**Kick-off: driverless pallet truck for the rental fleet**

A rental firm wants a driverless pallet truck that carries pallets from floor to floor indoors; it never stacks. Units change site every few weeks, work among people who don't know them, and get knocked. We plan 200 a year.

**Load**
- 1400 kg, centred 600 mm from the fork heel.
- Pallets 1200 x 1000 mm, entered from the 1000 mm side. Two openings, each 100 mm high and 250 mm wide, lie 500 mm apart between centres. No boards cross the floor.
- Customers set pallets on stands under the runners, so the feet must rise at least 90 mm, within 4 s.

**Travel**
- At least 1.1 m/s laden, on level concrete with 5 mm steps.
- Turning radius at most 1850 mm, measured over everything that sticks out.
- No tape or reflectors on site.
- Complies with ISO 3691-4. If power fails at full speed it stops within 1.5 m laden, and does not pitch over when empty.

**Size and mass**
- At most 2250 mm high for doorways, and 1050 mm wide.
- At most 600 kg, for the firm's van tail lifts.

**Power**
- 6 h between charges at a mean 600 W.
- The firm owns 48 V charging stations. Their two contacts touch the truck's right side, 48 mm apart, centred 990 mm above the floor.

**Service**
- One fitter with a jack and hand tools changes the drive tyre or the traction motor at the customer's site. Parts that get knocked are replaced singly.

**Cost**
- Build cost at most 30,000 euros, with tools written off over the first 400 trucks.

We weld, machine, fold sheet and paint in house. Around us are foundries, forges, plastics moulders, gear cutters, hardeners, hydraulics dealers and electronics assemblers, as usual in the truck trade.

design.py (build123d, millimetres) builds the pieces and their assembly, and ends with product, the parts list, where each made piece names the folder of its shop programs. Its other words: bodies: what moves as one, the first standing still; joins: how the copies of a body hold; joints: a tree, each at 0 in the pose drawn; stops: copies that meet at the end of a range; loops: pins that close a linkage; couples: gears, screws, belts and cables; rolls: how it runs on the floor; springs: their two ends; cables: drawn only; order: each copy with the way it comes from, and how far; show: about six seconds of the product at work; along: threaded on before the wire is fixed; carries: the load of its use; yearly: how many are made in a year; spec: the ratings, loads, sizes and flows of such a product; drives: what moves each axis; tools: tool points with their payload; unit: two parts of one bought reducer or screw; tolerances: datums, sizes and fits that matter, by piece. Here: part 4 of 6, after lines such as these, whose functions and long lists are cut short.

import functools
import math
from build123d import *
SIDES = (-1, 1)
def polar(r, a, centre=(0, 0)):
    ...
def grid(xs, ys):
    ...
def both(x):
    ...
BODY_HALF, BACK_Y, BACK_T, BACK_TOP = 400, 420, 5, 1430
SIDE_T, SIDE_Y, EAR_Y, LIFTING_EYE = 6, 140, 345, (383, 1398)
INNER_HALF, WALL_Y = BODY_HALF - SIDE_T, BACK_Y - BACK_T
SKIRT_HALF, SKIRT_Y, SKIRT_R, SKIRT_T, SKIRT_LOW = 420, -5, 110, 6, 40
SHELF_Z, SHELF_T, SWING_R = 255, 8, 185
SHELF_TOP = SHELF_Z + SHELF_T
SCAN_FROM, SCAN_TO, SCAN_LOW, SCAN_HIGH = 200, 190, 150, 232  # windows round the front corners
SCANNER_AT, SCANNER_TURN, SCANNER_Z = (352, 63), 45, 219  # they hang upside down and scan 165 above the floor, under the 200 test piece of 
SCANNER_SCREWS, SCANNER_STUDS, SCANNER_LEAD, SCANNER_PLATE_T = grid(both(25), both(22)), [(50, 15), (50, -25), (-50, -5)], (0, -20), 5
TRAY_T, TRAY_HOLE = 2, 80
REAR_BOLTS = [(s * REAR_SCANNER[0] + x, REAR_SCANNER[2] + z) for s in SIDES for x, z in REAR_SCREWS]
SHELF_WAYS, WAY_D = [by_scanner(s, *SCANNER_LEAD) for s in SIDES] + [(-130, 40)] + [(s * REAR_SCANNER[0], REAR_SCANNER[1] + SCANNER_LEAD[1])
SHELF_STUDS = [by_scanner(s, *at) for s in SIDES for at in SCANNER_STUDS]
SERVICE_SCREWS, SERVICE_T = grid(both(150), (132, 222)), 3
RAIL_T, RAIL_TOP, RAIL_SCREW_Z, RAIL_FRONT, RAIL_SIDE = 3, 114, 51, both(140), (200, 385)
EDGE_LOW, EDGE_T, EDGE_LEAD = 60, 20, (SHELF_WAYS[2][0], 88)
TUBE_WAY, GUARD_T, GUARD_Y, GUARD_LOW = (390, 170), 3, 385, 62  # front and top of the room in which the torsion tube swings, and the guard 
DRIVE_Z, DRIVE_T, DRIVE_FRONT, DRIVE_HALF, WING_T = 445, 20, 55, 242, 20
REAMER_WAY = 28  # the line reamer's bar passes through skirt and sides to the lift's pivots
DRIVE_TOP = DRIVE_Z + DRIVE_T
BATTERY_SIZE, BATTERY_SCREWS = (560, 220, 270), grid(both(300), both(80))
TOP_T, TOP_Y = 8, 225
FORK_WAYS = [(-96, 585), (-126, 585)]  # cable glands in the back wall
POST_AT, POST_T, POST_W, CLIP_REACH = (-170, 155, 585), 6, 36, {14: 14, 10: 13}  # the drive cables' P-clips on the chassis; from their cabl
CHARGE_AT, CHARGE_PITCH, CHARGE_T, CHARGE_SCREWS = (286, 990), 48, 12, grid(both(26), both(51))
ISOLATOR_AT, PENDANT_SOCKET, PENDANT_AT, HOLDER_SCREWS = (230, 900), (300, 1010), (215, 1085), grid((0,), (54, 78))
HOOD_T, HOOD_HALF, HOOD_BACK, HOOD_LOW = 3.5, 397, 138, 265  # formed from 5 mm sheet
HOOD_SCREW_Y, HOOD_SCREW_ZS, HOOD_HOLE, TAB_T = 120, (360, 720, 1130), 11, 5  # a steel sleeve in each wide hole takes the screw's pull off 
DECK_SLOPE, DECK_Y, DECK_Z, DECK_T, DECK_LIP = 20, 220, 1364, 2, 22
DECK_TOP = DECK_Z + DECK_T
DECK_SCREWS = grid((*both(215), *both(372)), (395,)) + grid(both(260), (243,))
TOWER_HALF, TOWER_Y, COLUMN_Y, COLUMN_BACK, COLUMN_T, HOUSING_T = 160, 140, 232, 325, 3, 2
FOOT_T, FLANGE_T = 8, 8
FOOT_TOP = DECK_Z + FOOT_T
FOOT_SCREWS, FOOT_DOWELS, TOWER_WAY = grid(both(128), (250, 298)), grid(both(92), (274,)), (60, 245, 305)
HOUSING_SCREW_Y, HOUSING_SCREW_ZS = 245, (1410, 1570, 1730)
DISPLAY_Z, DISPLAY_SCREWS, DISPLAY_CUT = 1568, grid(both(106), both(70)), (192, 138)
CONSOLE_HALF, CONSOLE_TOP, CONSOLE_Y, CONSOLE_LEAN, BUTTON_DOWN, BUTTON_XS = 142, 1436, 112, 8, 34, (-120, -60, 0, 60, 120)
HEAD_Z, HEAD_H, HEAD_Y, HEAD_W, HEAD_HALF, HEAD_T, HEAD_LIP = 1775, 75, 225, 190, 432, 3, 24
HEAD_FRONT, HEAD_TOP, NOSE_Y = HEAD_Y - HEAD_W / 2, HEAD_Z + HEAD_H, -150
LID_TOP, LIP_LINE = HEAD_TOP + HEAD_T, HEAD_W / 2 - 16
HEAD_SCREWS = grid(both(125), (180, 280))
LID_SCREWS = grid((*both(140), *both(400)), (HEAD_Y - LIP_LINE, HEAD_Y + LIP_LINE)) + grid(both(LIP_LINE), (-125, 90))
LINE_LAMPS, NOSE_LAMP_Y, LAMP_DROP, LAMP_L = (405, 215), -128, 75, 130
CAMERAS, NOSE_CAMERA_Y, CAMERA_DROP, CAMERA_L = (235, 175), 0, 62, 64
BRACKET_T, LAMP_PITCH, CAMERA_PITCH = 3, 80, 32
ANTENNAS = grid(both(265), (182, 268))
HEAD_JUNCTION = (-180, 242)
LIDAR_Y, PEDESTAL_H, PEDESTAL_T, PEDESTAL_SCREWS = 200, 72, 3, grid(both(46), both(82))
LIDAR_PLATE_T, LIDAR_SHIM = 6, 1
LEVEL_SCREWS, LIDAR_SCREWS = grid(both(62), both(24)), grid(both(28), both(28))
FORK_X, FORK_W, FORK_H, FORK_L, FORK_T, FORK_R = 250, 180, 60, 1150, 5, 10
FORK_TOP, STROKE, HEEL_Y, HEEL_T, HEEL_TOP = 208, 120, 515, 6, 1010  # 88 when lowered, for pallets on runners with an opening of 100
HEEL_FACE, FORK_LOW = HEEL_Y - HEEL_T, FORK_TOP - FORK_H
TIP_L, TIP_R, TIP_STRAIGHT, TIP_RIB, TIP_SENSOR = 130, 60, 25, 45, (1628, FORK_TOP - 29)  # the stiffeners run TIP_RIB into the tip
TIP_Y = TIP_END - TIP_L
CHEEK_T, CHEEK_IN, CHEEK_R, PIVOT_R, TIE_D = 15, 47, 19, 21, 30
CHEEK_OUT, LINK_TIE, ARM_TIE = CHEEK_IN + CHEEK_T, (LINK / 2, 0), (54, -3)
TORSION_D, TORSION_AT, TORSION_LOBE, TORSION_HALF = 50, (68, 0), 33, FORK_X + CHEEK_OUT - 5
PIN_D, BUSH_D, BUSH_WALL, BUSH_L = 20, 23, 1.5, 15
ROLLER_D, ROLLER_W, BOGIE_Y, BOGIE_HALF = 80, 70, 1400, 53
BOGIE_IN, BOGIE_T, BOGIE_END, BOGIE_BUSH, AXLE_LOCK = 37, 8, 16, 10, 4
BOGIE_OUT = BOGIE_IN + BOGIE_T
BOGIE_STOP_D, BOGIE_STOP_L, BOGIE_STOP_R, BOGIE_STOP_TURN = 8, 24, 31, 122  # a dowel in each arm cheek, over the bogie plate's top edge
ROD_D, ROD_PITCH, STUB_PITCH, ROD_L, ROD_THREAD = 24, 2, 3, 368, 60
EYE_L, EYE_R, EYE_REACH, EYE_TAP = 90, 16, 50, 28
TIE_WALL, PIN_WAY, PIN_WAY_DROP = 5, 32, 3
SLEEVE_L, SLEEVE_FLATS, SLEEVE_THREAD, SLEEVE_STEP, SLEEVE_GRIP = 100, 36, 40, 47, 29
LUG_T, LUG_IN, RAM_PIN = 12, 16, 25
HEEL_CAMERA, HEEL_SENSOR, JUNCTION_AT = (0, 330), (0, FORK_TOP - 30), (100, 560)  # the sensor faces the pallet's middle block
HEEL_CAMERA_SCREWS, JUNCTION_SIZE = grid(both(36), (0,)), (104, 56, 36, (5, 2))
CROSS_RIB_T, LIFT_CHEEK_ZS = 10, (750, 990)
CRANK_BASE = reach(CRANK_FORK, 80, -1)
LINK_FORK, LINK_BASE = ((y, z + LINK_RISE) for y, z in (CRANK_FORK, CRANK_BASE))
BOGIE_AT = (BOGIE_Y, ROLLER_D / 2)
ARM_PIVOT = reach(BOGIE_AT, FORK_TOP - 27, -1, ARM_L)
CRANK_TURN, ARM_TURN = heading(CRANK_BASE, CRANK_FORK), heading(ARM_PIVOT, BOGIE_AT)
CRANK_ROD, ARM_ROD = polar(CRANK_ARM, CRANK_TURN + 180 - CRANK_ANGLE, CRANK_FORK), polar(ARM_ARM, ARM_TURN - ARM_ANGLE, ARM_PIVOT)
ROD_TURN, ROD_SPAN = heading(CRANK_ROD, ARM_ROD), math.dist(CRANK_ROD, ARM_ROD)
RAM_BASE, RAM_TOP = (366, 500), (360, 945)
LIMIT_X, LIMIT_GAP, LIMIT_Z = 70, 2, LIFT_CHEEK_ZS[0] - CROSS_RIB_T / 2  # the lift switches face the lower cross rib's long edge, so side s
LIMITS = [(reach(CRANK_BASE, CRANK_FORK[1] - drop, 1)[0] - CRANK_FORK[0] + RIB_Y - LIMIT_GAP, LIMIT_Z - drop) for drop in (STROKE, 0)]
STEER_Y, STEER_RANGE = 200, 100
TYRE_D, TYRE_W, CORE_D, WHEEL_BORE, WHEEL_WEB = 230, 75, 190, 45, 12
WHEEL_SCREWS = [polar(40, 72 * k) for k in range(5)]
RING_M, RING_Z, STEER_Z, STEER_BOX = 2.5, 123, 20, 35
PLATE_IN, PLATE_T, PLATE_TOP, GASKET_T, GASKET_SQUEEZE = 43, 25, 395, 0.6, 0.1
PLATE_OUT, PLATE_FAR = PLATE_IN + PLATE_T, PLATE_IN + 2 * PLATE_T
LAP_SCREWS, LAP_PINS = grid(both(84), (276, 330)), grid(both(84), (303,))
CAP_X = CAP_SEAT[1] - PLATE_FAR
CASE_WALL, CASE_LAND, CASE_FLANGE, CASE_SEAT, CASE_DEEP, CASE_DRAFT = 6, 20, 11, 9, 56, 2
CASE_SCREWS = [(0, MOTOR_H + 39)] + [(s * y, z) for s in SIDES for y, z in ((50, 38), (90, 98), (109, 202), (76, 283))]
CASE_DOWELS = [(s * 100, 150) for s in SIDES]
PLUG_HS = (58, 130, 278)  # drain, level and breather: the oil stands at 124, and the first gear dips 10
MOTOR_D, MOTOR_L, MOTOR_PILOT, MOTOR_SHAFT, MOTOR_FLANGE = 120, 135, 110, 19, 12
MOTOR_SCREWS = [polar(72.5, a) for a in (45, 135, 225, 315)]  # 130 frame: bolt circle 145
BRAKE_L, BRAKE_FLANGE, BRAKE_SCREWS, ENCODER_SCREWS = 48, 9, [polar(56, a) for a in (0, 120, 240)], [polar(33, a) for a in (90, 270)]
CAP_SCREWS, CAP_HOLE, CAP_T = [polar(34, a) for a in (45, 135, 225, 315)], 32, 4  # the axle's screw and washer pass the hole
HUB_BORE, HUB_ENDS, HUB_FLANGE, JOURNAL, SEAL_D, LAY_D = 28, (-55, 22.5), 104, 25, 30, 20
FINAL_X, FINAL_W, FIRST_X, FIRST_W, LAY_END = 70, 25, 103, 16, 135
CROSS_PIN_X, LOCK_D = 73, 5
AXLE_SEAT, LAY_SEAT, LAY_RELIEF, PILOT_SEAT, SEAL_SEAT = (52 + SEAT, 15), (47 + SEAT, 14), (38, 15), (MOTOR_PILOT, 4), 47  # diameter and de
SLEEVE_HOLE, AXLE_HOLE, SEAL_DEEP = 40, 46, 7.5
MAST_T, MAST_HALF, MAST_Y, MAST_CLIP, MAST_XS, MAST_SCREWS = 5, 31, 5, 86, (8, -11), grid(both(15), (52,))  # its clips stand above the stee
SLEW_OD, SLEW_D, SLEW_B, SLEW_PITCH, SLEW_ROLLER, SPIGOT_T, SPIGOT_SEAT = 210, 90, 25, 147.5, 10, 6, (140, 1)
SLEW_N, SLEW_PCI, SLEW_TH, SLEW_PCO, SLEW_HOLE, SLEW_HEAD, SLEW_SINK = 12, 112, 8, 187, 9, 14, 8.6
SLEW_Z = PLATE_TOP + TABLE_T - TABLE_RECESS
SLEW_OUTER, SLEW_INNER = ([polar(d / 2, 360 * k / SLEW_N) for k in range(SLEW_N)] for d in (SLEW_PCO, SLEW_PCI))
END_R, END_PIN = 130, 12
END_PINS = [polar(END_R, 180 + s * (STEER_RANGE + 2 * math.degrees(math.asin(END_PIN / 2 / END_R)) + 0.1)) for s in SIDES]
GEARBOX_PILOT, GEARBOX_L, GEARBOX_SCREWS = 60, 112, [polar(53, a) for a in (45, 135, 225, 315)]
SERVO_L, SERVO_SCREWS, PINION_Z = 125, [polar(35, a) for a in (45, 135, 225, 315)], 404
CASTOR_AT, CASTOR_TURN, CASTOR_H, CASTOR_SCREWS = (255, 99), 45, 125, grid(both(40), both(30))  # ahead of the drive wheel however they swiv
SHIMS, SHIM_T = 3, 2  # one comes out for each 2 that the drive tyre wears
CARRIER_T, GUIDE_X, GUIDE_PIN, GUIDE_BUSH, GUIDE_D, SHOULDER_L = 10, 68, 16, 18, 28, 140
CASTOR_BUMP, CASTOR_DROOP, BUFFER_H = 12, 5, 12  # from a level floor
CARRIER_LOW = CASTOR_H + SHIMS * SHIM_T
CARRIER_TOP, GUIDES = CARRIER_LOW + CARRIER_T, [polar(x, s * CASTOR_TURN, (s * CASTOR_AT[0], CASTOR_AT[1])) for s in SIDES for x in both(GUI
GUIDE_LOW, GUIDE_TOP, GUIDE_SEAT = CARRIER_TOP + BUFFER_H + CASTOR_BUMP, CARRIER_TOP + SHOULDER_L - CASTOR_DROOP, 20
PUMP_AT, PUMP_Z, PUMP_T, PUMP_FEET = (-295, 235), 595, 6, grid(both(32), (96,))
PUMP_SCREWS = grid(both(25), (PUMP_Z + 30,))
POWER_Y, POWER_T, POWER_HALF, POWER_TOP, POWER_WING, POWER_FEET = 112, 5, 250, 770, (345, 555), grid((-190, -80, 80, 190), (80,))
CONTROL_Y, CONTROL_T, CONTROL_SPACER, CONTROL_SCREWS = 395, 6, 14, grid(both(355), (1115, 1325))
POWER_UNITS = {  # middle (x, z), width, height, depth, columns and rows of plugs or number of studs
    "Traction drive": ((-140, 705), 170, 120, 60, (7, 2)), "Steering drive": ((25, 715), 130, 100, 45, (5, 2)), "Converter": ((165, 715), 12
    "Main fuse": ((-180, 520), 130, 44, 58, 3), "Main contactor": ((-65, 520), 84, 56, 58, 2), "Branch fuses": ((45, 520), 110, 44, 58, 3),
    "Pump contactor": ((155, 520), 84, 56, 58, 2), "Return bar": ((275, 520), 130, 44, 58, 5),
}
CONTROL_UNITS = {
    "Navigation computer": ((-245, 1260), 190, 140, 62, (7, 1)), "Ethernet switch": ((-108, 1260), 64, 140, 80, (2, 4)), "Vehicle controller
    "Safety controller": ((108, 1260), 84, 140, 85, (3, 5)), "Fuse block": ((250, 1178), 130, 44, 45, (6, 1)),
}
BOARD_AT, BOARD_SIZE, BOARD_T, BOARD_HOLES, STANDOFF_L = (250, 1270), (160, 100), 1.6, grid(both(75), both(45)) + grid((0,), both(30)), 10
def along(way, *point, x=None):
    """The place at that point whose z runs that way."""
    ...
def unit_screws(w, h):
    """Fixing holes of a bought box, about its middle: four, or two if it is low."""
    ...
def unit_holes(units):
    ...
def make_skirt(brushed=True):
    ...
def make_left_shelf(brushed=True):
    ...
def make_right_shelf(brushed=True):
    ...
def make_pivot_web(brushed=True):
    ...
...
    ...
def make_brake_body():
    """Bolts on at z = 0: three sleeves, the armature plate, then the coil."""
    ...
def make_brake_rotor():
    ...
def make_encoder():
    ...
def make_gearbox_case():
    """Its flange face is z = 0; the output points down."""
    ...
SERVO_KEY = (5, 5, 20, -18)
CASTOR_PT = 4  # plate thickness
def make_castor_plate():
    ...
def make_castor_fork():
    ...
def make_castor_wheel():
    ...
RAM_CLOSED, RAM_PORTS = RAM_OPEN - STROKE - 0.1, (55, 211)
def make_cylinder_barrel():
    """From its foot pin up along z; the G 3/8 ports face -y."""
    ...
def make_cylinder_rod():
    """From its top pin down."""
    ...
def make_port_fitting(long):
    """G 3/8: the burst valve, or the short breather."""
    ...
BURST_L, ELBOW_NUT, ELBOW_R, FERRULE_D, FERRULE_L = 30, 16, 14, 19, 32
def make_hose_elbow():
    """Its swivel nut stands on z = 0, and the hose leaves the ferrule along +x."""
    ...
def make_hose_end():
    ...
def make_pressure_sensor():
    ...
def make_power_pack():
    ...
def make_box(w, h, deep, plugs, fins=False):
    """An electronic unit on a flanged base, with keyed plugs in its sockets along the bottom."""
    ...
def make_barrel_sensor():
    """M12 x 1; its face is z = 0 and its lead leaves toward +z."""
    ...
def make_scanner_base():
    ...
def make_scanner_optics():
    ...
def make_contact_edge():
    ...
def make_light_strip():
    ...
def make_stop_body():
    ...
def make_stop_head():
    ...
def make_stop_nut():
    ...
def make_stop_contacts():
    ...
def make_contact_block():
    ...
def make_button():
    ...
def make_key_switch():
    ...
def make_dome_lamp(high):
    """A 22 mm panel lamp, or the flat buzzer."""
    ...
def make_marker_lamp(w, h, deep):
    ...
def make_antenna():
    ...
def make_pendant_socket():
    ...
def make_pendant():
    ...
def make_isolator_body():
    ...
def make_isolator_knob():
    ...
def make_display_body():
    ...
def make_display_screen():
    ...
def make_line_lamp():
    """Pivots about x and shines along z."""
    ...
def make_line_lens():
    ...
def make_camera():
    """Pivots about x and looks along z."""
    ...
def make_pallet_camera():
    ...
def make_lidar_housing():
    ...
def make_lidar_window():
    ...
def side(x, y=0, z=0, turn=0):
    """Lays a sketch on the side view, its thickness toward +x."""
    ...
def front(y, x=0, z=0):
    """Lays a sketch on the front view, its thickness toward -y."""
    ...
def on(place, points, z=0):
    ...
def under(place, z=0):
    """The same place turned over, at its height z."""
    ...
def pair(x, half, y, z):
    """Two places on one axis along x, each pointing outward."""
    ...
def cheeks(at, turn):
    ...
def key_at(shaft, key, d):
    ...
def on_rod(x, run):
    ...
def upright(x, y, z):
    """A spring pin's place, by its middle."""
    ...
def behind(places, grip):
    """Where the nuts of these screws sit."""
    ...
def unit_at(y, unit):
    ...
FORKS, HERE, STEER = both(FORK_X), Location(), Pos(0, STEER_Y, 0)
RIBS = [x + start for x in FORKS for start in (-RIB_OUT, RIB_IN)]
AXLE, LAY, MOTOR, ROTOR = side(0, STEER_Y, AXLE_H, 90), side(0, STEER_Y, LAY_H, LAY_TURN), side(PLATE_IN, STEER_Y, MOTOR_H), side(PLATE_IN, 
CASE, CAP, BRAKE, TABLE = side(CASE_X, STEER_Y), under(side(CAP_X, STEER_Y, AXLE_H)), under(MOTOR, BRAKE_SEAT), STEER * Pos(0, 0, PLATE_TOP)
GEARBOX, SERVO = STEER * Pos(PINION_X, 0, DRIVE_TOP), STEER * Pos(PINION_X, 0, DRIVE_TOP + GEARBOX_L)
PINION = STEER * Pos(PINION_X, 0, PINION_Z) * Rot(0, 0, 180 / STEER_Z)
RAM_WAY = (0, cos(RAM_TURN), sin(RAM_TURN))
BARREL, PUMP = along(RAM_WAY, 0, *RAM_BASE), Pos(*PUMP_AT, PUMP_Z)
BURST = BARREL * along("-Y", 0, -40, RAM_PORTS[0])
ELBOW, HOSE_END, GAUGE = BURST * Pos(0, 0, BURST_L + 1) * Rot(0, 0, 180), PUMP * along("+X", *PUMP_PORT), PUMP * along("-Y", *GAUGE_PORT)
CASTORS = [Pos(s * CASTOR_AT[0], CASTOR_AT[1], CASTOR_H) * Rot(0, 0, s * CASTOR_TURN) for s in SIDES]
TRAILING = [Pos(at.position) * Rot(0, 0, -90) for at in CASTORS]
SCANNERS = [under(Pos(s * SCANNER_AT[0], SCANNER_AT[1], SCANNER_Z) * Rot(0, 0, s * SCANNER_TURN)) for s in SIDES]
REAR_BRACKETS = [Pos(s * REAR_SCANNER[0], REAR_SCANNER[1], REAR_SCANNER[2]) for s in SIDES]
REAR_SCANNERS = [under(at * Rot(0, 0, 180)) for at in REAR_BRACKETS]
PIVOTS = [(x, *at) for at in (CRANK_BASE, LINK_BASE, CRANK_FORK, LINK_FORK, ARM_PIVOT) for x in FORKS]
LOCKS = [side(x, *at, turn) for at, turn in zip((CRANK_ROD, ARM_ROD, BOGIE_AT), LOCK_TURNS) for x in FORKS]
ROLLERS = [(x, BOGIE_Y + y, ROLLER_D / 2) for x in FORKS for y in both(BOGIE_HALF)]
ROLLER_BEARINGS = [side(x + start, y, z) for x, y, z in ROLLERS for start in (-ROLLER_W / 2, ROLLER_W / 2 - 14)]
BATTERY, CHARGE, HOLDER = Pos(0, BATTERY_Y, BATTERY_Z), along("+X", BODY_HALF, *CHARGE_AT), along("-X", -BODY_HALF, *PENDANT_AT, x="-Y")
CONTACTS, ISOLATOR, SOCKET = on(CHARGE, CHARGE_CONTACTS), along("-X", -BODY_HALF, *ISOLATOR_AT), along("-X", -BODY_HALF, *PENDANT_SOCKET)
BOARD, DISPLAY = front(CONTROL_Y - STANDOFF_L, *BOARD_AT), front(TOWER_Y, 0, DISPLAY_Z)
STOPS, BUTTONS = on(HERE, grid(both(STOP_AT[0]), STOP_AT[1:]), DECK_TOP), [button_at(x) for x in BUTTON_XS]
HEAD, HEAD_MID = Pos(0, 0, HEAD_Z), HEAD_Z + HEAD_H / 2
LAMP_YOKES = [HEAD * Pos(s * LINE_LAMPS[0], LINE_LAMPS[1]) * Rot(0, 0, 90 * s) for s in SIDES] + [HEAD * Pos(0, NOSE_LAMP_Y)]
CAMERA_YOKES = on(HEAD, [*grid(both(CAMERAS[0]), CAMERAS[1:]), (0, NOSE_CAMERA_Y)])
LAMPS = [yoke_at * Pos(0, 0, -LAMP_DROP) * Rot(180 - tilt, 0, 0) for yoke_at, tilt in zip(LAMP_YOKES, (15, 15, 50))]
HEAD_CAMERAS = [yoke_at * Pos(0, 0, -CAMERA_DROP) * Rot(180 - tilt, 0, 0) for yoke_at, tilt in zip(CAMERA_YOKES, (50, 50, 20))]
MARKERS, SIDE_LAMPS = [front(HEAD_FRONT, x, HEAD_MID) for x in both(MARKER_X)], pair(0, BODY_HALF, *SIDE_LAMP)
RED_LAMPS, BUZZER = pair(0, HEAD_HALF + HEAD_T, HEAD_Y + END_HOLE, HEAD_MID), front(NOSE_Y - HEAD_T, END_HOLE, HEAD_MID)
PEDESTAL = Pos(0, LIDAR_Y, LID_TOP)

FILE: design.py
LEVEL = PEDESTAL * Pos(0, 0, PEDESTAL_H + LIDAR_SHIM)
JUNCTIONS = [front(HEEL_FACE, *JUNCTION_AT), HEAD * Pos(*HEAD_JUNCTION, HEAD_T) * Rot(0, 0, 90)]
TIP_SENSORS = [along("-Y", x, TIP_SENSOR[0] + 26, TIP_SENSOR[1]) for x in FORKS] + [along("-Y", HEEL_SENSOR[0], HEEL_Y - 1, HEEL_SENSOR[1])]
SWITCHES = [along("-Y", LIMIT_X, *at) for at in LIMITS] + [STEER * Pos(-END_R, 0, DRIVE_Z - 6)]
CLIPS = {  # on the post, then on the mast
    14: [along("-X", *POST_AT, x="-Z"), TABLE * along("-Y", MAST_XS[0], MAST_Y, MAST_CLIP, x="+X")],
    10: [Pos(POST_T, 0, 0) * along("+X", *POST_AT, x="+Z"), TABLE * along("-Y", MAST_XS[1], MAST_Y, MAST_CLIP, x="-X")],
}
CLIP_SEATS = [CLIPS[d][k] * Pos(CLIP_REACH[d], 0, CLIP_LEGS) for k in (0, 1) for d in CLIPS]
LAP, AXLE_BEARINGS = side(-PLATE_FAR, STEER_Y), [AXLE * Pos(0, 0, x) for x in (CAP_X, PLATE_OUT - AXLE_SEAT[1])]
ROD_START = EYE_REACH - EYE_TAP
SLEEVE_RUN = ROD_START + ROD_L - SLEEVE_GRIP
NUT_H, ROD_NUT_H, CONTACT_NUT_H, WASHER_T, CONTACT_WASHER_T, AXLE_WASHER_T, RING_T = 6, 12, 6.8, 1, 2, 6, 1.5
LUG_DEEP = CONTACT_WASHER_T + 2 * CONTACT_NUT_H  # two nuts, locked on each other, are the lug's seat, so no plastic lies in the joint
LUGS, PLUG_SEATS = [under(at, -LUG_DEEP) * Rot(0, 0, 180) for at in CONTACTS], on(CASE, grid((0,), PLUG_HS), CASE_TOP + 6)

AT = {
    "Skirt": [HERE], "Left shelf": [Pos(0, 0, SHELF_Z)], "Right shelf": [Pos(0, 0, SHELF_Z)], "Back wall": [front(BACK_Y)],
    "Pivot web": [side(x) for x in RIBS[::3]], "Inner web": [side(x) for x in RIBS[1:3]], "Wheel guard": [front(GUARD_Y)],
    "Charge side": [side(INNER_HALF)], "Switch side": [side(-BODY_HALF)], "Drive plate": [STEER * Pos(0, 0, DRIVE_Z)],
    "Wing plate": [Pos(0, 0, DRIVE_Z), Pos(0, 0, DRIVE_TOP) * Rot(0, 180, 0)],
    "Cylinder lug": [side(x, *RAM_BASE) for x in (-LUG_IN - LUG_T, LUG_IN)], "Battery tray": [BATTERY], "Top plate": [Pos(0, 0, DECK_Z - TOP_T)],
    "Scanner tray": [Pos(0, 0, SCAN_LOW) * Rot(0, 180, 0), Pos(0, 0, SCAN_LOW - TRAY_T)],
    "Scanner shield": [Pos(0, 0, SHELF_Z) * Rot(0, 180, 0), Pos(0, 0, SCAN_LOW)],
    "Hood tab": [hood_screw_at(s, z, HOOD_T + TAB_T) for s in SIDES for z in HOOD_SCREW_ZS],
    "Clip post": [side(*POST_AT)], "Castor guide": on(HERE, GUIDES, SHELF_TOP),

    "Guide bush": [Pos(x, y, z) for x, y in GUIDES for z in (GUIDE_LOW, GUIDE_TOP - GUIDE_SEAT)],
    "Castor carrier": [at * Pos(0, 0, SHIMS * SHIM_T) for at in CASTORS], "Castor plate": CASTORS, "Castor fork": TRAILING, "Castor wheel": TRAILING,
    "Castor shim": [at * Pos(0, 0, k * SHIM_T) for at in CASTORS for k in range(SHIMS)],
    "Castor screw": [p for at in CASTORS for p in on(at, CASTOR_SCREWS, CARRIER_TOP - CASTOR_H - 0.15)], "Castor nut": [p for at in CASTORS for p in on(under(at, -CASTOR_PT), CASTOR_SCREWS)],
    "Castor spring": on(HERE, GUIDES, CARRIER_TOP), "Castor buffer": on(HERE, GUIDES, CARRIER_TOP),
    "Shoulder screw": on(HERE, GUIDES, CARRIER_TOP), "Shoulder nut": [under(at) for at in on(HERE, GUIDES, CARRIER_LOW)],
    "Hole plug": [p for at in (LINK_BASE, RAM_BASE) for p in pair(0, BODY_HALF, *at)],
    "Hood": [HERE], "Hood sleeve": [hood_screw_at(s, z, HOOD_T) for s in SIDES for z in HOOD_SCREW_ZS],
    "Hood washer": [hood_screw_at(s, z) for s in SIDES for z in HOOD_SCREW_ZS], "Hood screw": [hood_screw_at(s, z, -WASHER_T) for s in SIDES for z in HOOD_SCREW_ZS],
    "Deck": [HERE], "Deck screw": on(HERE, DECK_SCREWS, DECK_TOP), "Light strip": [SLOPE.location],
    "Service cover": [front(SKIRT_Y)], "Cover screw": on(front(SKIRT_Y), SERVICE_SCREWS, SERVICE_T),
    "Bumper rail": [HERE], "Contact edge": [HERE],
    "Rail screw": on(front(SKIRT_Y), grid(RAIL_FRONT, (RAIL_SCREW_Z,)), RAIL_T) + [p for y in RAIL_SIDE for p in pair(0, SKIRT_HALF + RAIL_T, y, RAIL_SCREW_Z)],
    "Scanner base": SCANNERS, "Scanner optics": SCANNERS, "Scanner plate": [at * Pos(0, 0, -SCANNER_PLATE_T) for at in SCANNERS],
    "Scanner screw": [p for at in SCANNERS for p in on(under(at, 0.1 - SCANNER_PLATE_T), SCANNER_SCREWS)], "Scanner stud": on(HERE, SHELF_STUDS, SHELF_TOP),
    "Scanner nut": on(HERE, SHELF_STUDS, SCANNER_Z + SCANNER_PLATE_T) + [under(at) for at in on(HERE, SHELF_STUDS, SCANNER_Z)],
    "Rear scanner base": REAR_SCANNERS, "Rear scanner optics": REAR_SCANNERS, "Rear bracket": REAR_BRACKETS,
    "Rear scanner screw": [p for at in REAR_BRACKETS for p in on(at, SCANNER_SCREWS, SCANNER_PLATE_T - 0.1)], "Rear bracket screw": [along("+Y", x, BACK_Y, z) for x, z in REAR_BOLTS],
    "Pendant holder": [HOLDER], "Pendant": [HOLDER], "Holder screw": on(HOLDER, HOLDER_SCREWS, HOLDER_T), "Pendant socket": [SOCKET],
    "Charge block": [CHARGE], "Charge washer": on(CHARGE, CHARGE_SCREWS, CHARGE_T - CHARGE_SINK[1]), "Charge screw": on(CHARGE, CHARGE_SCREWS, CHARGE_T - CHARGE_SINK[1] + WASHER_T),
    "Charge contact": [at * Pos(0, 0, CHARGE_T - CHARGE_GROOVE[1]) for at in CONTACTS], "Contact stud": [under(at, CHARGE_T + CONTACT_PROUD - 1 - CONTACT_STUD) for at in CONTACTS],
    "Contact washer": [under(at) for at in CONTACTS], "Cable lug": LUGS, "Spring washer": [at * Pos(0, 0, LUG_PALM_T) for at in LUGS],
    "Contact nut": [under(at, -deep) for deep in (CONTACT_WASHER_T, LUG_DEEP - CONTACT_NUT_H, LUG_DEEP + LUG_PALM_T + CONTACT_WASHER_T) for at in CONTACTS],
    "Isolator body": [ISOLATOR], "Isolator knob": [ISOLATOR], "Side lamp": SIDE_LAMPS, "Gland": on(front(WALL_Y), FORK_WAYS),
    "Shelf grommet": on(HERE, SHELF_WAYS, SHELF_Z), "Edge grommet": [along("+Y", EDGE_LEAD[0], SKIRT_Y, EDGE_LEAD[1])],
    "Large clip band": CLIPS[14], "Large clip liner": CLIPS[14], "Small clip band": CLIPS[10], "Small clip liner": CLIPS[10],
    "Clip washer": CLIP_SEATS, "Clip screw": [at * Pos(0, 0, WASHER_T) for at in CLIP_SEATS],
    "Stop button body": STOPS, "Stop button head": STOPS, "Stop button nut": STOPS, "Stop button contacts": STOPS,
    "Button": BUTTONS[:4], "Key switch": BUTTONS[4:], "Contact block": BUTTONS,
    "Panel nut": [under(at, -HOUSING_T) for at in BUTTONS] + [under(at, -HEAD_T) for at in (*RED_LAMPS, BUZZER)] + [ISOLATOR],
    "Stem nut": [under(at, -SIDE_T) for at in (*SIDE_LAMPS, SOCKET)] + [under(at, -HEAD_T) for at in MARKERS + on(HERE, ANTENNAS, LID_TOP)],
    # tower and head
    "Tower foot": [Pos(0, 0, DECK_Z)], "Column": [HERE], "Head flange": [Pos(0, 0, HEAD_Z - FLANGE_T)],
    "Foot screw": on(HERE, FOOT_SCREWS, FOOT_TOP), "Foot pin": [upright(x, y, DECK_Z) for x, y in FOOT_DOWELS],
    "Display housing": [HERE], "Console": [HERE], "Console cheek": [side(-CONSOLE_HALF - HOUSING_T), side(CONSOLE_HALF)],
    "Housing screw": [p for z in HOUSING_SCREW_ZS for p in pair(0, TOWER_HALF + HOUSING_T, HOUSING_SCREW_Y, z)],
    "Display body": [DISPLAY], "Display screen": [DISPLAY], "Display screw": on(DISPLAY, DISPLAY_SCREWS, 6),
    "Crossbar": [HEAD], "Nose": [HEAD], "End plate": [side(-HEAD_HALF - HEAD_T, HEAD_Y, HEAD_MID), side(HEAD_HALF, HEAD_Y, HEAD_MID), front(NOSE_Y, 0, HEAD_MID)],
    "Head screw": on(HEAD, HEAD_SCREWS, HEAD_T), "Head lid": [Pos(0, 0, HEAD_TOP)], "Lid screw": on(HERE, LID_SCREWS, LID_TOP),
    "Head grommet": on(HEAD, LAMP_WAYS + CAMERA_WAYS), "Lid grommet": [Pos(0, LIDAR_Y, z) for z in (HEAD_TOP, LID_TOP + PEDESTAL_H - PEDESTAL_T)],
    "Marker lamp": MARKERS, "Red lamp": RED_LAMPS, "Buzzer": [BUZZER], "Antenna": on(HERE, ANTENNAS, LID_TOP),
    "Lamp bracket": LAMP_YOKES, "Line lamp": LAMPS, "Line lens": LAMPS, "Camera bracket": CAMERA_YOKES, "Camera": HEAD_CAMERAS,
    "Bracket screw": [under(at) for at in on(HEAD, LAMP_SCREWS + CAMERA_SCREWS, -BRACKET_T)],
    "Tilt screw": [at * p for places, long in ((LAMPS, LAMP_L), (HEAD_CAMERAS, CAMERA_L)) for at in places for p in pair(0, long / 2 + BRACKET_T, 0, 0)],
    "Lidar pedestal": [PEDESTAL], "Pedestal screw": on(PEDESTAL, PEDESTAL_SCREWS, PEDESTAL_T), "Levelling washer": on(PEDESTAL, LEVEL_SCREWS, PEDESTAL_H),
    "Lidar plate": [LEVEL], "Levelling screw": on(LEVEL, LEVEL_SCREWS, LIDAR_PLATE_T), "Lidar screw": on(under(LEVEL, 0.1), LIDAR_SCREWS),
    "Lidar housing": [LEVEL * Pos(0, 0, LIDAR_PLATE_T)], "Lidar window": [LEVEL * Pos(0, 0, LIDAR_PLATE_T)],
    "Junction box": JUNCTIONS, "Junction screw": [p for at in JUNCTIONS for p in on(at, unit_screws(*JUNCTION_SIZE[:2]), 4)],
    # fork frame and linkage
    "Fork": [Pos(x, 0, 0) for x in FORKS], "Stiffener": [side(x) for x in RIBS], "Heel plate": [front(HEEL_Y)],
    "Tip plate": [Pos(x, TIP_Y, FORK_TOP - FORK_T) for x in FORKS], "Tip guard": [Pos(x, TIP_Y, FORK_TOP - FORK_T) for x in FORKS],
    "Sensor plate": [front(TIP_SENSOR[0] + 5, x, TIP_SENSOR[1]) for x in FORKS],
    "Cross rib": [Pos(0, 0, LIFT_CHEEK_ZS[0] - CROSS_RIB_T), Pos(0, 0, LIFT_CHEEK_ZS[1])], "Lift cheek": [side(x) for x in (-LUG_IN - LUG_T, LUG_IN)],
    "Crank cheek": cheeks(CRANK_BASE, CRANK_TURN), "Link cheek": cheeks(LINK_BASE, CRANK_TURN), "Arm cheek": cheeks(ARM_PIVOT, ARM_TURN),
    "Torsion tube": [side(0, *CRANK_BASE, CRANK_TURN) * Pos(TORSION_AT)], "Tube plug": pair(0, TORSION_HALF, *polar(TORSION_AT[0], CRANK_TURN, CRANK_BASE)),
    "Bogie stop": [p for x in FORKS for p in pair(x, CHEEK_OUT - BOGIE_STOP_L, *polar(BOGIE_STOP_R, ARM_TURN + BOGIE_STOP_TURN, BOGIE_AT))],
    "Tie tube": [side(x, *at, turn) * Pos(tie) for at, turn, tie in ((LINK_BASE, CRANK_TURN, LINK_TIE), (ARM_PIVOT, ARM_TURN, ARM_TIE)) for x in FORKS],
    "Pivot bush": [p for x, y, z in PIVOTS for p in pair(x, CHEEK_OUT, y, z)], "Pivot pin": [side(*at) for at in PIVOTS],
    "Pivot circlip": [p * Rot(0, 0, turn) for x, y, z in PIVOTS for p, turn in zip(pair(x, PIVOT_GRIP + 0.05, y, z), (180, 0))],
    "Rod eye": [side(x, *at, ROD_TURN + turn) for x in FORKS for at, turn in ((CRANK_ROD, 0), (ARM_ROD, 180))], "Eye bush": [p for x in FORKS for at in (CRANK_ROD, ARM_ROD) for p in pair(x, EYE_L / 2, *at)],
    "Pull rod": [on_rod(x, ROD_START) for x in FORKS], "Rod sleeve": [on_rod(x, SLEEVE_RUN) for x in FORKS], "Rod stub": [under(on_rod(x, ROD_SPAN - ROD_START)) for x in FORKS],
    "Rod nut": [on_rod(x, SLEEVE_RUN - ROD_NUT_H) for x in FORKS], "Stub nut": [on_rod(x, SLEEVE_RUN + SLEEVE_L) for x in FORKS],
    "Rod pin": LOCKS[:4], "Bogie pin": LOCKS[4:], "Lock pin": [at * Pos(0, 0, CHEEK_OUT - CHEEK_T / 2) for at in LOCKS],
    "Bogie plate": [side(x + start, *BOGIE_AT) for x in FORKS for start in (-BOGIE_OUT, BOGIE_IN)], "Bogie bush": [p for x in FORKS for p in pair(x, BOGIE_OUT, *BOGIE_AT)],
    "Roller axle": [side(*at, 90) for at in ROLLERS], "Axle pin": [side(*at, 90) * Pos(0, 0, z) for at in ROLLERS for z in both(BOGIE_OUT - BOGIE_T / 2)],
    "Load roller": [side(*at) for at in ROLLERS], "Roller bearing outer": ROLLER_BEARINGS, "Roller bearing inner": ROLLER_BEARINGS,
    "Roller spacer": [p for x, y, z in ROLLERS for p in pair(x, ROLLER_W / 2, y, z)],
    "Photo sensor": TIP_SENSORS, "Proximity switch": SWITCHES,
    "Sensor nut": [along("-Y", x, *TIP_SENSOR) for x in FORKS] + [front(HEEL_FACE, *HEEL_SENSOR)] + [along("+Y", LIMIT_X, BACK_Y, z) for _, z in LIMITS] + [STEER * Pos(-END_R, 0, DRIVE_TOP)],
    "Pallet camera": [front(HEEL_FACE, *HEEL_CAMERA)], "Camera screw": on(under(front(HEEL_Y, *HEEL_CAMERA), 0.1), HEEL_CAMERA_SCREWS),
    # hydraulics
    "Cylinder barrel": [BARREL], "Cylinder rod": [along(RAM_WAY, 0, *RAM_TOP)], "Cylinder pin": [side(0, *RAM_BASE), side(0, *RAM_TOP)],
    "Cylinder circlip": [p for at in (RAM_BASE, RAM_TOP) for p in pair(0, RAM_GRIP + 0.05, *at)],
    "Burst valve": [BURST], "Breather": [BARREL * along("-Y", 0, -40, RAM_PORTS[1])], "Hose elbow": [ELBOW], "Hose end": [HOSE_END], "Pressure sensor": [GAUGE],
    "Power pack": [PUMP], "Pump bracket": [Pos(*PUMP_AT, DRIVE_TOP)],
    "Pump screw": [along("+Y", PUMP_AT[0] + x, PUMP_AT[1] + 50 + PUMP_T, z) for x, z in PUMP_SCREWS] + on(Pos(*PUMP_AT, DRIVE_TOP), PUMP_FEET, PUMP_T),
    # drive unit
    "Gear plate": [side(PLATE_IN, STEER_Y)], "Hanger plate": [side(-PLATE_OUT, STEER_Y)], "Gasket": [side(PLATE_OUT, STEER_Y)], "Gear case": [CASE],
    "Case screw": on(CASE, CASE_SCREWS, CASE_SEAT), "Case dowel": on(CASE, CASE_DOWELS, -10.5),
    "Plug ring": PLUG_SEATS, "Oil plug": [at * Pos(0, 0, RING_T) for at in PLUG_SEATS[:2]], "Breather plug": [PLUG_SEATS[2] * Pos(0, 0, RING_T)],
    "Bearing plate": [LAP], "Lap screw": [under(at) for at in on(LAP, LAP_SCREWS)], "Lap pin": on(LAP, LAP_PINS, 5),
    "Axle": [AXLE], "Wheel hub": [AXLE], "Final gear": [AXLE], "Hub spacer": [AXLE * Pos(0, 0, CAP_X + AXLE_SEAT[1])], "Hub key": [key_at(AXLE, HUB_KEY, HUB_BORE)],
    "Tyre": [AXLE], "Wheel core": [AXLE], "Wheel screw": [under(at) for at in on(AXLE, WHEEL_SCREWS, -WHEEL_WEB / 2)],
    "Axle bearing inner": AXLE_BEARINGS, "Axle bearing outer": AXLE_BEARINGS,
    "Axle washer": [under(AXLE, CAP_X)], "Axle screw": [under(AXLE, CAP_X - AXLE_WASHER_T)], "Axle circlip": [AXLE * Pos(0, 0, FINAL_END + 0.05)], "Lip seal": [AXLE * Pos(0, 0, PLATE_IN + 1), MOTOR * Pos(0, 0, PLATE_T - SEAL_DEEP)],
    "Bearing cap": [CAP], "Cap screw": on(CAP, CAP_SCREWS, 6), "Cap plug": [CAP * Pos(0, 0, CAP_DEEP + CAP_T)],
    "Layshaft": [LAY], "Sealing cap": [LAY * Pos(0, 0, PLATE_IN + 1)], "First gear": [LAY], "First key": [key_at(LAY, FIRST_KEY, HUB_BORE)],
    "Lay bearing inner": [LAY * Pos(0, 0, x - 14) for x in (PLATE_OUT, LAY_END)], "Lay bearing outer": [LAY * Pos(0, 0, x - 14) for x in (PLATE_OUT, LAY_END)],
    "Motor stator": [MOTOR], "Motor rotor": [ROTOR], "Motor pinion": [ROTOR * Pos(0, 0, -PLATE_IN)], "Pinion pin": [ROTOR * Pos(0, 0, CROSS_PIN_X - PLATE_IN)],
    "Motor screw": on(under(MOTOR, -MOTOR_FLANGE), MOTOR_SCREWS),
    "Brake flange": [under(MOTOR, -MOTOR_L)], "Brake body": [BRAKE], "Brake rotor": [under(ROTOR, BRAKE_SEAT)], "Brake key": [key_at(ROTOR, BRAKE_KEY, MOTOR_SHAFT)], "Brake screw": on(BRAKE, BRAKE_SCREWS, BRAKE_L),
    "Encoder": [BRAKE * Pos(0, 0, BRAKE_L)], "Encoder magnet": [BRAKE * Pos(0, 0, BRAKE_L + 5)], "Encoder screw": on(BRAKE, ENCODER_SCREWS, BRAKE_L + 3),
    "Turntable": [TABLE], "Table screw": on(TABLE, TABLE_SCREWS, TABLE_FLOOR - TABLE_SINK), "Table dowel": on(TABLE, TABLE_DOWELS, -12),
    "Cable mast": [TABLE], "Mast screw": [under(at) for at in on(TABLE, MAST_SCREWS, -MAST_T)],
    "Steering bearing outer": [STEER * Pos(0, 0, SLEW_Z)], "Steering bearing inner": [STEER * Pos(0, 0, SLEW_Z)], "Spigot": [STEER * Pos(0, 0, SLEW_Z + SLEW_B)],
    "Outer ring screw": on(STEER, SLEW_OUTER, SLEW_Z + SLEW_B - SLEW_SINK), "Inner ring screw": on(STEER, SLEW_INNER, DRIVE_TOP),
    "Stop pin": [STEER * upright(x, y, DRIVE_Z) for x, y in END_PINS] + [STEER * upright(-END_R, 0, DRIVE_Z - 23)],
    "Gearbox case": [GEARBOX], "Gearbox output": [GEARBOX * Rot(0, 0, 180 / STEER_Z)], "Gearbox input": [GEARBOX], "Gearbox screw": on(GEARBOX, GEARBOX_SCREWS, 10),
    "Servo stator": [SERVO], "Servo rotor": [SERVO], "Servo key": [key_at(SERVO, SERVO_KEY, 14)], "Servo screw": on(SERVO, SERVO_SCREWS, 8),
    "Steering pinion": [PINION], "Steering key": [key_at(PINION, STEER_KEY, 20)], "End washer": [under(PINION)], "End screw": [under(PINION, -4)],
    # electrics
    "Battery": [BATTERY], "Battery screw": on(BATTERY, BATTERY_SCREWS, 4),
    "Power panel": [HERE], "Panel foot screw": on(HERE, POWER_FEET, DRIVE_TOP + POWER_T),
    "Control panel": [front(CONTROL_Y + CONTROL_T)], "Panel spacer": on(front(WALL_Y), CONTROL_SCREWS), "Panel screw": on(front(CONTROL_Y), CONTROL_SCREWS),
    **{name: [unit_at(POWER_Y, unit)] for name, unit in POWER_UNITS.items()}, **{name: [unit_at(CONTROL_Y, unit)] for name, unit in CONTROL_UNITS.items()},
    "Power unit screw": on(front(POWER_Y), unit_holes(POWER_UNITS), 4), "Control unit screw": on(front(CONTROL_Y), unit_holes(CONTROL_UNITS), 4),
    "IO board": [BOARD], "Standoff": on(BOARD, BOARD_HOLES, -STANDOFF_L), "Board screw": on(BOARD, BOARD_HOLES, BOARD_T),
}
AT |= {
    "Housing nut": behind(AT["Housing screw"], HOUSING_T + COLUMN_T), "Display nut": behind(AT["Display screw"], 6 + HOUSING_T), "Lid nut": behind(AT["Lid screw"], 2 * HEAD_T),
    "Bracket nut": behind(AT["Bracket screw"], BRACKET_T + HEAD_T), "Pedestal nut": behind(AT["Pedestal screw"], PEDESTAL_T + HEAD_T),
    "Levelling nut": behind(AT["Levelling washer"], PEDESTAL_T), "Junction nut": behind(AT["Junction screw"][2:], 4 + HEAD_T),
}


def copies(name, piece):
    return [place * piece for place in AT[name]]


if __name__ == "__main__":
    assembly = Compound(children=[
        *copies("Skirt", make_skirt()),  # Skirt
        *copies("Left shelf", make_left_shelf()),  # Left shelf
        *copies("Right shelf", make_right_shelf()),  # Right shelf
        *copies("Back wall", make_back_wall()),  # Back wall
        *copies("Charge side", make_charge_side()),  # Charge side
        *copies("Switch side", make_switch_side()),  # Switch side
        *copies("Battery tray", make_battery_tray()),  # Battery tray
        *copies("Top plate", make_top_plate()),  # Top plate
        *copies("Scanner tray", make_scanner_tray()),  # Scanner tray
        *copies("Scanner shield", make_scanner_shield()),  # Scanner shield
        *copies("Hood tab", make_hood_tab()),  # Hood tab
        *copies("Clip post", make_clip_post()),  # Clip post
        *copies("Wheel guard", make_wheel_guard()),  # Wheel guard
        *copies("Castor guide", make_castor_guide()),  # Castor guide
        *copies("Pivot web", make_pivot_web()),  # Pivot web
        *copies("Inner web", make_inner_web()),  # Inner web
        *copies("Wing plate", make_wing_plate()),  # Wing plate
        *copies("Cylinder lug", make_cylinder_lug()),  # Cylinder lug
        *copies("Drive plate", make_drive_plate()),  # Drive plate
        *copies("Guide bush", make_ring(GUIDE_PIN, GUIDE_BUSH, GUIDE_SEAT)),  # Guide bush
        *copies("Castor carrier", make_castor_carrier()),  # Castor carrier
        *copies("Castor spring", make_castor_spring()),  # Castor spring
        *copies("Castor shim", make_castor_shim()),  # Castor shim
        *copies("Castor buffer", make_ring(GUIDE_PIN, GUIDE_D, BUFFER_H)),  # Castor buffer
        *copies("Castor plate", make_castor_plate()),  # Castor plate
        *copies("Castor fork", make_castor_fork()),  # Castor fork
        *copies("Castor wheel", make_castor_wheel()),  # Castor wheel
        *copies("Castor screw", make_flat_screw(8, 30)),  # Castor screw
        *copies("Castor nut", make_lock_nut()),  # Castor nut
        *copies("Shoulder screw", make_shoulder_screw()),  # Shoulder screw
        *copies("Shoulder nut", make_nut(12, 18, NUT_H)),  # Shoulder nut

        *copies("Hole plug", make_hole_plug(REAMER_WAY, SIDE_T)),  # Hole plug
        *copies("Hood", make_hood()),  # Hood
        *copies("Hood screw", make_button_screw(5, 10)),  # Hood screw
        *copies("Hood sleeve", make_ring(5.3, 9, HOOD_T)),  # Hood sleeve
        *copies("Hood washer", make_ring(5.3, 15, WASHER_T)),  # Hood washer
        *copies("Charge washer", make_ring(5.3, 15, WASHER_T)),  # Charge washer
        *copies("Deck", make_deck()),  # Deck
        *copies("Deck screw", make_button_screw(5, 10)),  # Deck screw
        *copies("Light strip", make_light_strip()),  # Light strip
        *copies("Service cover", make_service_cover()),  # Service cover
        *copies("Cover screw", make_button_screw(6, 10)),  # Cover screw
        *copies("Bumper rail", make_bumper_rail()),  # Bumper rail
        *copies("Contact edge", make_contact_edge()),  # Contact edge
        *copies("Rail screw", make_button_screw(5, 10)),  # Rail screw
        *copies("Scanner base", make_scanner_base()),  # Scanner base
        *copies("Scanner optics", make_scanner_optics()),  # Scanner optics
        *copies("Scanner screw", make_flat_screw(5, 12)),  # Scanner screw
        *copies("Scanner plate", make_scanner_plate()),  # Scanner plate
        *copies("Scanner stud", make_set_screw(8, 50)),  # Scanner stud
        *copies("Scanner nut", make_nut(8, 13, 4)),  # Scanner nut
        *copies("Rear scanner base", make_scanner_base()),  # Rear scanner base
        *copies("Rear scanner optics", make_scanner_optics()),  # Rear scanner optics
        *copies("Rear bracket", make_rear_bracket()),  # Rear bracket
        *copies("Rear scanner screw", make_flat_screw(5, 12)),  # Rear scanner screw
        *copies("Rear bracket screw", make_button_screw(5, 10)),  # Rear bracket screw
        *copies("Pendant holder", make_pendant_holder()),  # Pendant holder
        *copies("Pendant", make_pendant()),  # Pendant
        *copies("Holder screw", make_button_screw(5, 10)),  # Holder screw
        *copies("Pendant socket", make_pendant_socket()),  # Pendant socket
        *copies("Charge block", make_charge_block()),  # Charge block
        *copies("Charge screw", make_button_screw(5, 16)),  # Charge screw
        *copies("Charge contact", make_charge_contact()),  # Charge contact
        *copies("Contact stud", make_set_screw(8, CONTACT_STUD)),  # Contact stud
        *copies("Contact washer", make_ring(8.4, 24, CONTACT_WASHER_T)),  # Contact washer
        *copies("Contact nut", make_nut(8, 13, CONTACT_NUT_H)),  # Contact nut
        *copies("Cable lug", make_cable_lug()),  # Cable lug
        *copies("Spring washer", make_ring(8.1, 12.7, CONTACT_WASHER_T)),  # Spring washer
        *copies("Isolator body", make_isolator_body()),  # Isolator body
        *copies("Isolator knob", make_isolator_knob()),  # Isolator knob
        *copies("Side lamp", make_marker_lamp(50, 110, 16)),  # Side lamp
        *copies("Gland", make_gland()),  # Gland
        *copies("Shelf grommet", make_grommet(WAY_D, 17, SHELF_T)),  # Shelf grommet
        *copies("Edge grommet", make_grommet(14, 9, SKIRT_T)),  # Edge grommet
        *copies("Large clip band", make_clip_band(14)),  # Large clip band
        *copies("Large clip liner", make_clip_liner(14)),  # Large clip liner
        *copies("Small clip band", make_clip_band(10)),  # Small clip band
        *copies("Small clip liner", make_clip_liner(10)),  # Small clip liner
        *copies("Clip washer", make_ring(5.3, 10, WASHER_T)),  # Clip washer
        *copies("Clip screw", make_cap_screw(5, 8)),  # Clip screw
        *copies("Head grommet", make_grommet(14, 9, HEAD_T)),  # Head grommet
        *copies("Lid grommet", make_grommet(WAY_D, 17, HEAD_T)),  # Lid grommet
        *copies("Stop button body", make_stop_body()),  # Stop button body
        *copies("Stop button head", make_stop_head()),  # Stop button head
        *copies("Stop button nut", make_stop_nut()),  # Stop button nut
        *copies("Stop button contacts", make_stop_contacts()),  # Stop button contacts
        *copies("Button", make_button()),  # Button
        *copies("Key switch", make_key_switch()),  # Key switch
        *copies("Contact block", make_contact_block()),  # Contact block
        *copies("Panel nut", make_nut(22, 27, NUT_H)),  # Panel nut
        *copies("Stem nut", make_nut(12, 18, NUT_H)),  # Stem nut
        *copies("Tower foot", make_tower_foot()),  # Tower foot
        *copies("Column", make_column()),  # Column
        *copies("Head flange", make_head_flange()),  # Head flange
        *copies("Crossbar", make_crossbar()),  # Crossbar
        *copies("Nose", make_nose()),  # Nose
        *copies("End plate", make_end_plate()),  # End plate
        *copies("Head lid", make_head_lid()),  # Head lid
        *copies("Lidar pedestal", make_lidar_pedestal()),  # Lidar pedestal
        *copies("Lamp bracket", make_lamp_bracket()),  # Lamp bracket
        *copies("Camera bracket", make_camera_bracket()),  # Camera bracket
        *copies("Display housing", make_display_housing()),  # Display housing
        *copies("Console", make_console()),  # Console
        *copies("Console cheek", make_console_cheek()),  # Console cheek
        *copies("Foot screw", make_cap_screw(8, 16)),  # Foot screw
        *copies("Foot pin", make_spring_pin(8, 16)),  # Foot pin
        *copies("Housing screw", make_button_screw(5, 8)),  # Housing screw
        *copies("Display body", make_display_body()),  # Display body
        *copies("Display screen", make_display_screen()),  # Display screen
        *copies("Display screw", make_button_screw(4, 12)),  # Display screw
        *copies("Head screw", make_cap_screw(8, 12)),  # Head screw
        *copies("Lid screw", make_button_screw(5, 10)),  # Lid screw
        *copies("Housing nut", make_clinch_nut(5)),  # Housing nut
        *copies("Display nut", make_clinch_nut(4)),  # Display nut
        *copies("Lid nut", make_clinch_nut(5)),  # Lid nut
        *copies("Bracket nut", make_clinch_nut(5)),  # Bracket nut
        *copies("Pedestal nut", make_clinch_nut(5)),  # Pedestal nut
        *copies("Levelling nut", make_clinch_nut(5)),  # Levelling nut
        *copies("Junction nut", make_clinch_nut(4)),  # Junction nut
        *copies("Marker lamp", make_marker_lamp(40, 60, 26)),  # Marker lamp
        *copies("Red lamp", make_dome_lamp(30)),  # Red lamp
        *copies("Buzzer", make_dome_lamp(10)),  # Buzzer
        *copies("Antenna", make_antenna()),  # Antenna
        *copies("Line lamp", make_line_lamp()),  # Line lamp
        *copies("Line lens", make_line_lens()),  # Line lens
        *copies("Camera", make_camera()),  # Camera
        *copies("Bracket screw", make_button_screw(5, 10)),  # Bracket screw
        *copies("Tilt screw", make_button_screw(6, 12)),  # Tilt screw
        *copies("Pedestal screw", make_button_screw(5, 10)),  # Pedestal screw
        *copies("Levelling washer", make_ring(5.3, 10, LIDAR_SHIM)),  # Levelling washer
        *copies("Lidar plate", make_lidar_plate()),  # Lidar plate
        *copies("Levelling screw", make_cap_screw(5, 14)),  # Levelling screw
        *copies("Lidar screw", make_flat_screw(5, 12)),  # Lidar screw
        *copies("Lidar housing", make_lidar_housing()),  # Lidar housing
        *copies("Lidar window", make_lidar_window()),  # Lidar window
        *copies("Junction box", make_box(*JUNCTION_SIZE)),  # Junction box
        *copies("Junction screw", make_cap_screw(4, 10)),  # Junction screw
        *copies("Fork", make_fork()),  # Fork
        *copies("Stiffener", make_stiffener()),  # Stiffener
        *copies("Tip plate", make_tip_plate()),  # Tip plate
        *copies("Tip guard", make_tip_guard()),  # Tip guard
        *copies("Cross rib", make_cross_rib()),  # Cross rib
        *copies("Lift cheek", make_lift_cheek()),  # Lift cheek
        *copies("Crank cheek", make_crank_cheek()),  # Crank cheek
        *copies("Link cheek", make_link_cheek()),  # Link cheek
        *copies("Arm cheek", make_arm_cheek()),  # Arm cheek
        *copies("Tie tube", make_tie_tube()),  # Tie tube
        *copies("Torsion tube", make_torsion_tube()),  # Torsion tube
        *copies("Bogie plate", make_bogie_plate()),  # Bogie plate
        *copies("Rod eye", make_rod_eye()),  # Rod eye
        *copies("Heel plate", make_heel_plate()),  # Heel plate
        *copies("Sensor plate", make_sensor_plate()),  # Sensor plate
        *copies("Pull rod", make_pull_rod()),  # Pull rod
        *copies("Rod stub", make_rod_stub()),  # Rod stub
        *copies("Rod sleeve", make_rod_sleeve()),  # Rod sleeve
        *copies("Rod nut", make_nut(ROD_D, SLEEVE_FLATS, ROD_NUT_H)),  # Rod nut
        *copies("Stub nut", make_nut(ROD_D, SLEEVE_FLATS, ROD_NUT_H)),  # Stub nut
        *copies("Pivot bush", make_flanged_bush(BUSH_L)),  # Pivot bush
        *copies("Eye bush", make_flanged_bush(BUSH_L)),  # Eye bush
        *copies("Bogie bush", make_flanged_bush(BOGIE_BUSH)),  # Bogie bush
        *copies("Pivot pin", make_pivot_pin()),  # Pivot pin
        *copies("Rod pin", make_rod_pin()),  # Rod pin
        *copies("Bogie pin", make_rod_pin()),  # Bogie pin
        *copies("Bogie stop", make_dowel(BOGIE_STOP_D, BOGIE_STOP_L)),  # Bogie stop
        *copies("Tube plug", make_tube_plug(TORSION_D - 2 * TIE_WALL)),  # Tube plug
        *copies("Roller axle", make_roller_axle()),  # Roller axle
        *copies("Cylinder pin", make_cylinder_pin()),  # Cylinder pin
        *copies("Pivot circlip", make_circlip(PIN_D)),  # Pivot circlip
        *copies("Cylinder circlip", make_circlip(25)),  # Cylinder circlip
        *copies("Axle circlip", make_circlip(25)),  # Axle circlip
        *copies("Lock pin", make_spring_pin(5, 32)),  # Lock pin
        *copies("Axle pin", make_spring_pin(AXLE_LOCK, 2 * BOGIE_END)),  # Axle pin
        *copies("Load roller", make_load_roller()),  # Load roller
        *copies("Roller bearing outer", make_bearing(6204, True)),  # Roller bearing outer
        *copies("Roller bearing inner", make_bearing(6204, False)),  # Roller bearing inner
        *copies("Lay bearing outer", make_bearing(6204, True)),  # Lay bearing outer
        *copies("Lay bearing inner", make_bearing(6204, False)),  # Lay bearing inner
        *copies("Axle bearing outer", make_bearing(6205, True)),  # Axle bearing outer
        *copies("Axle bearing inner", make_bearing(6205, False)),  # Axle bearing inner
        *copies("Roller spacer", make_roller_spacer()),  # Roller spacer
        *copies("Photo sensor", make_barrel_sensor()),  # Photo sensor
        *copies("Proximity switch", make_barrel_sensor()),  # Proximity switch
        *copies("Sensor nut", make_nut(12, 18, NUT_H)),  # Sensor nut
        *copies("Pallet camera", make_pallet_camera()),  # Pallet camera
        *copies("Camera screw", make_flat_screw(5, 12)),  # Camera screw
        *copies("Cylinder barrel", make_cylinder_barrel()),  # Cylinder barrel
        *copies("Cylinder rod", make_cylinder_rod()),  # Cylinder rod
        *copies("Burst valve", make_port_fitting(BURST_L)),  # Burst valve
        *copies("Breather", make_port_fitting(8)),  # Breather
        *copies("Hose elbow", make_hose_elbow()),  # Hose elbow
        *copies("Hose end", make_hose_end()),  # Hose end
        *copies("Pressure sensor", make_pressure_sensor()),  # Pressure sensor
        *copies("Power pack", make_power_pack()),  # Power pack
        *copies("Pump bracket", make_pump_bracket()),  # Pump bracket
        *copies("Pump screw", make_cap_screw(8, 20)),  # Pump screw
        *copies("Gear plate", make_gear_plate()),  # Gear plate
        *copies("Hanger plate", make_hanger_plate()),  # Hanger plate
        *copies("Bearing plate", make_bearing_plate()),  # Bearing plate
        *copies("Lap screw", make_cap_screw(8, 35)),  # Lap screw
        *copies("Lap pin", make_dowel(8, 40)),  # Lap pin
        *copies("Gasket", make_gasket()),  # Gasket
        *copies("Gear case", make_gear_case()),  # Gear case
        *copies("Case screw", make_cap_screw(6, 20)),  # Case screw
        *copies("Case dowel", make_dowel(6, 20)),  # Case dowel
        *copies("Plug ring", make_ring(12.2, 16, RING_T)),  # Plug ring
        *copies("Oil plug", make_oil_plug()),  # Oil plug
        *copies("Breather plug", make_breather_plug()),  # Breather plug
        *copies("Axle", make_axle()),  # Axle
        *copies("Axle washer", make_ring(13, 30, AXLE_WASHER_T)),  # Axle washer
        *copies("Axle screw", make_cap_screw(12, 30)),  # Axle screw
        *copies("Wheel hub", make_wheel_hub()),  # Wheel hub
        *copies("Tyre", make_tyre()),  # Tyre
        *copies("Wheel core", make_wheel_core()),  # Wheel core
        *copies("Wheel screw", make_cap_screw(10, 25)),  # Wheel screw
        *copies("Final gear", make_final_gear()),  # Final gear
        *copies("Layshaft", make_layshaft()),  # Layshaft
        *copies("First gear", make_first_gear()),  # First gear
        *copies("Motor pinion", make_motor_pinion()),  # Motor pinion
        *copies("Steering pinion", make_steering_pinion()),  # Steering pinion
        *copies("Hub spacer", make_hub_spacer()),  # Hub spacer
        *copies("Bearing cap", make_bearing_cap()),  # Bearing cap
        *copies("Cap screw", make_cap_screw(5, 16)),  # Cap screw
        *copies("Cap plug", make_hole_plug(CAP_HOLE, CAP_T)),  # Cap plug
        *copies("Hub key", make_key(*HUB_KEY[:3])),  # Hub key
        *copies("First key", make_key(*FIRST_KEY[:3])),  # First key
        *copies("Brake key", make_key(*BRAKE_KEY[:3])),  # Brake key
        *copies("Steering key", make_key(*STEER_KEY[:3])),  # Steering key
        *copies("Servo key", make_key(*SERVO_KEY[:3])),  # Servo key
        *copies("Lip seal", make_lip_seal()),  # Lip seal
        *copies("Sealing cap", make_sealing_cap()),  # Sealing cap
        *copies("Motor stator", make_motor_stator()),  # Motor stator
        *copies("Motor rotor", make_motor_rotor()),  # Motor rotor
        *copies("Pinion pin", make_spring_pin(5, 28)),  # Pinion pin
        *copies("Motor screw", make_cap_screw(8, 25)),  # Motor screw
        *copies("Brake flange", make_brake_flange()),  # Brake flange
        *copies("Brake body", make_brake_body()),  # Brake body
        *copies("Brake rotor", make_brake_rotor()),  # Brake rotor
        *copies("Brake screw", make_cap_screw(6, 70)),  # Brake screw
        *copies("Encoder", make_encoder()),  # Encoder
        *copies("Encoder magnet", make_ring(10, 32, 9)),  # Encoder magnet
        *copies("Encoder screw", make_cap_screw(4, 10)),  # Encoder screw
        *copies("Turntable", make_turntable()),  # Turntable
        *copies("Table screw", make_cap_screw(10, 25)),  # Table screw
        *copies("Table dowel", make_dowel(8, 24)),  # Table dowel
        *copies("Cable mast", make_cable_mast()),  # Cable mast
        *copies("Mast screw", make_cap_screw(6, 16)),  # Mast screw
        *copies("Steering bearing outer", make_slew_outer_ring()),  # Steering bearing outer
        *copies("Steering bearing inner", make_slew_inner_ring()),  # Steering bearing inner
        *copies("Spigot", make_spigot()),  # Spigot
        *copies("Outer ring screw", make_cap_screw(8, 30)),  # Outer ring screw
        *copies("Inner ring screw", make_cap_screw(8, 45)),  # Inner ring screw
        *copies("Stop pin", make_spring_pin(12, 30)),  # Stop pin
        *copies("Gearbox case", make_gearbox_case()),  # Gearbox case
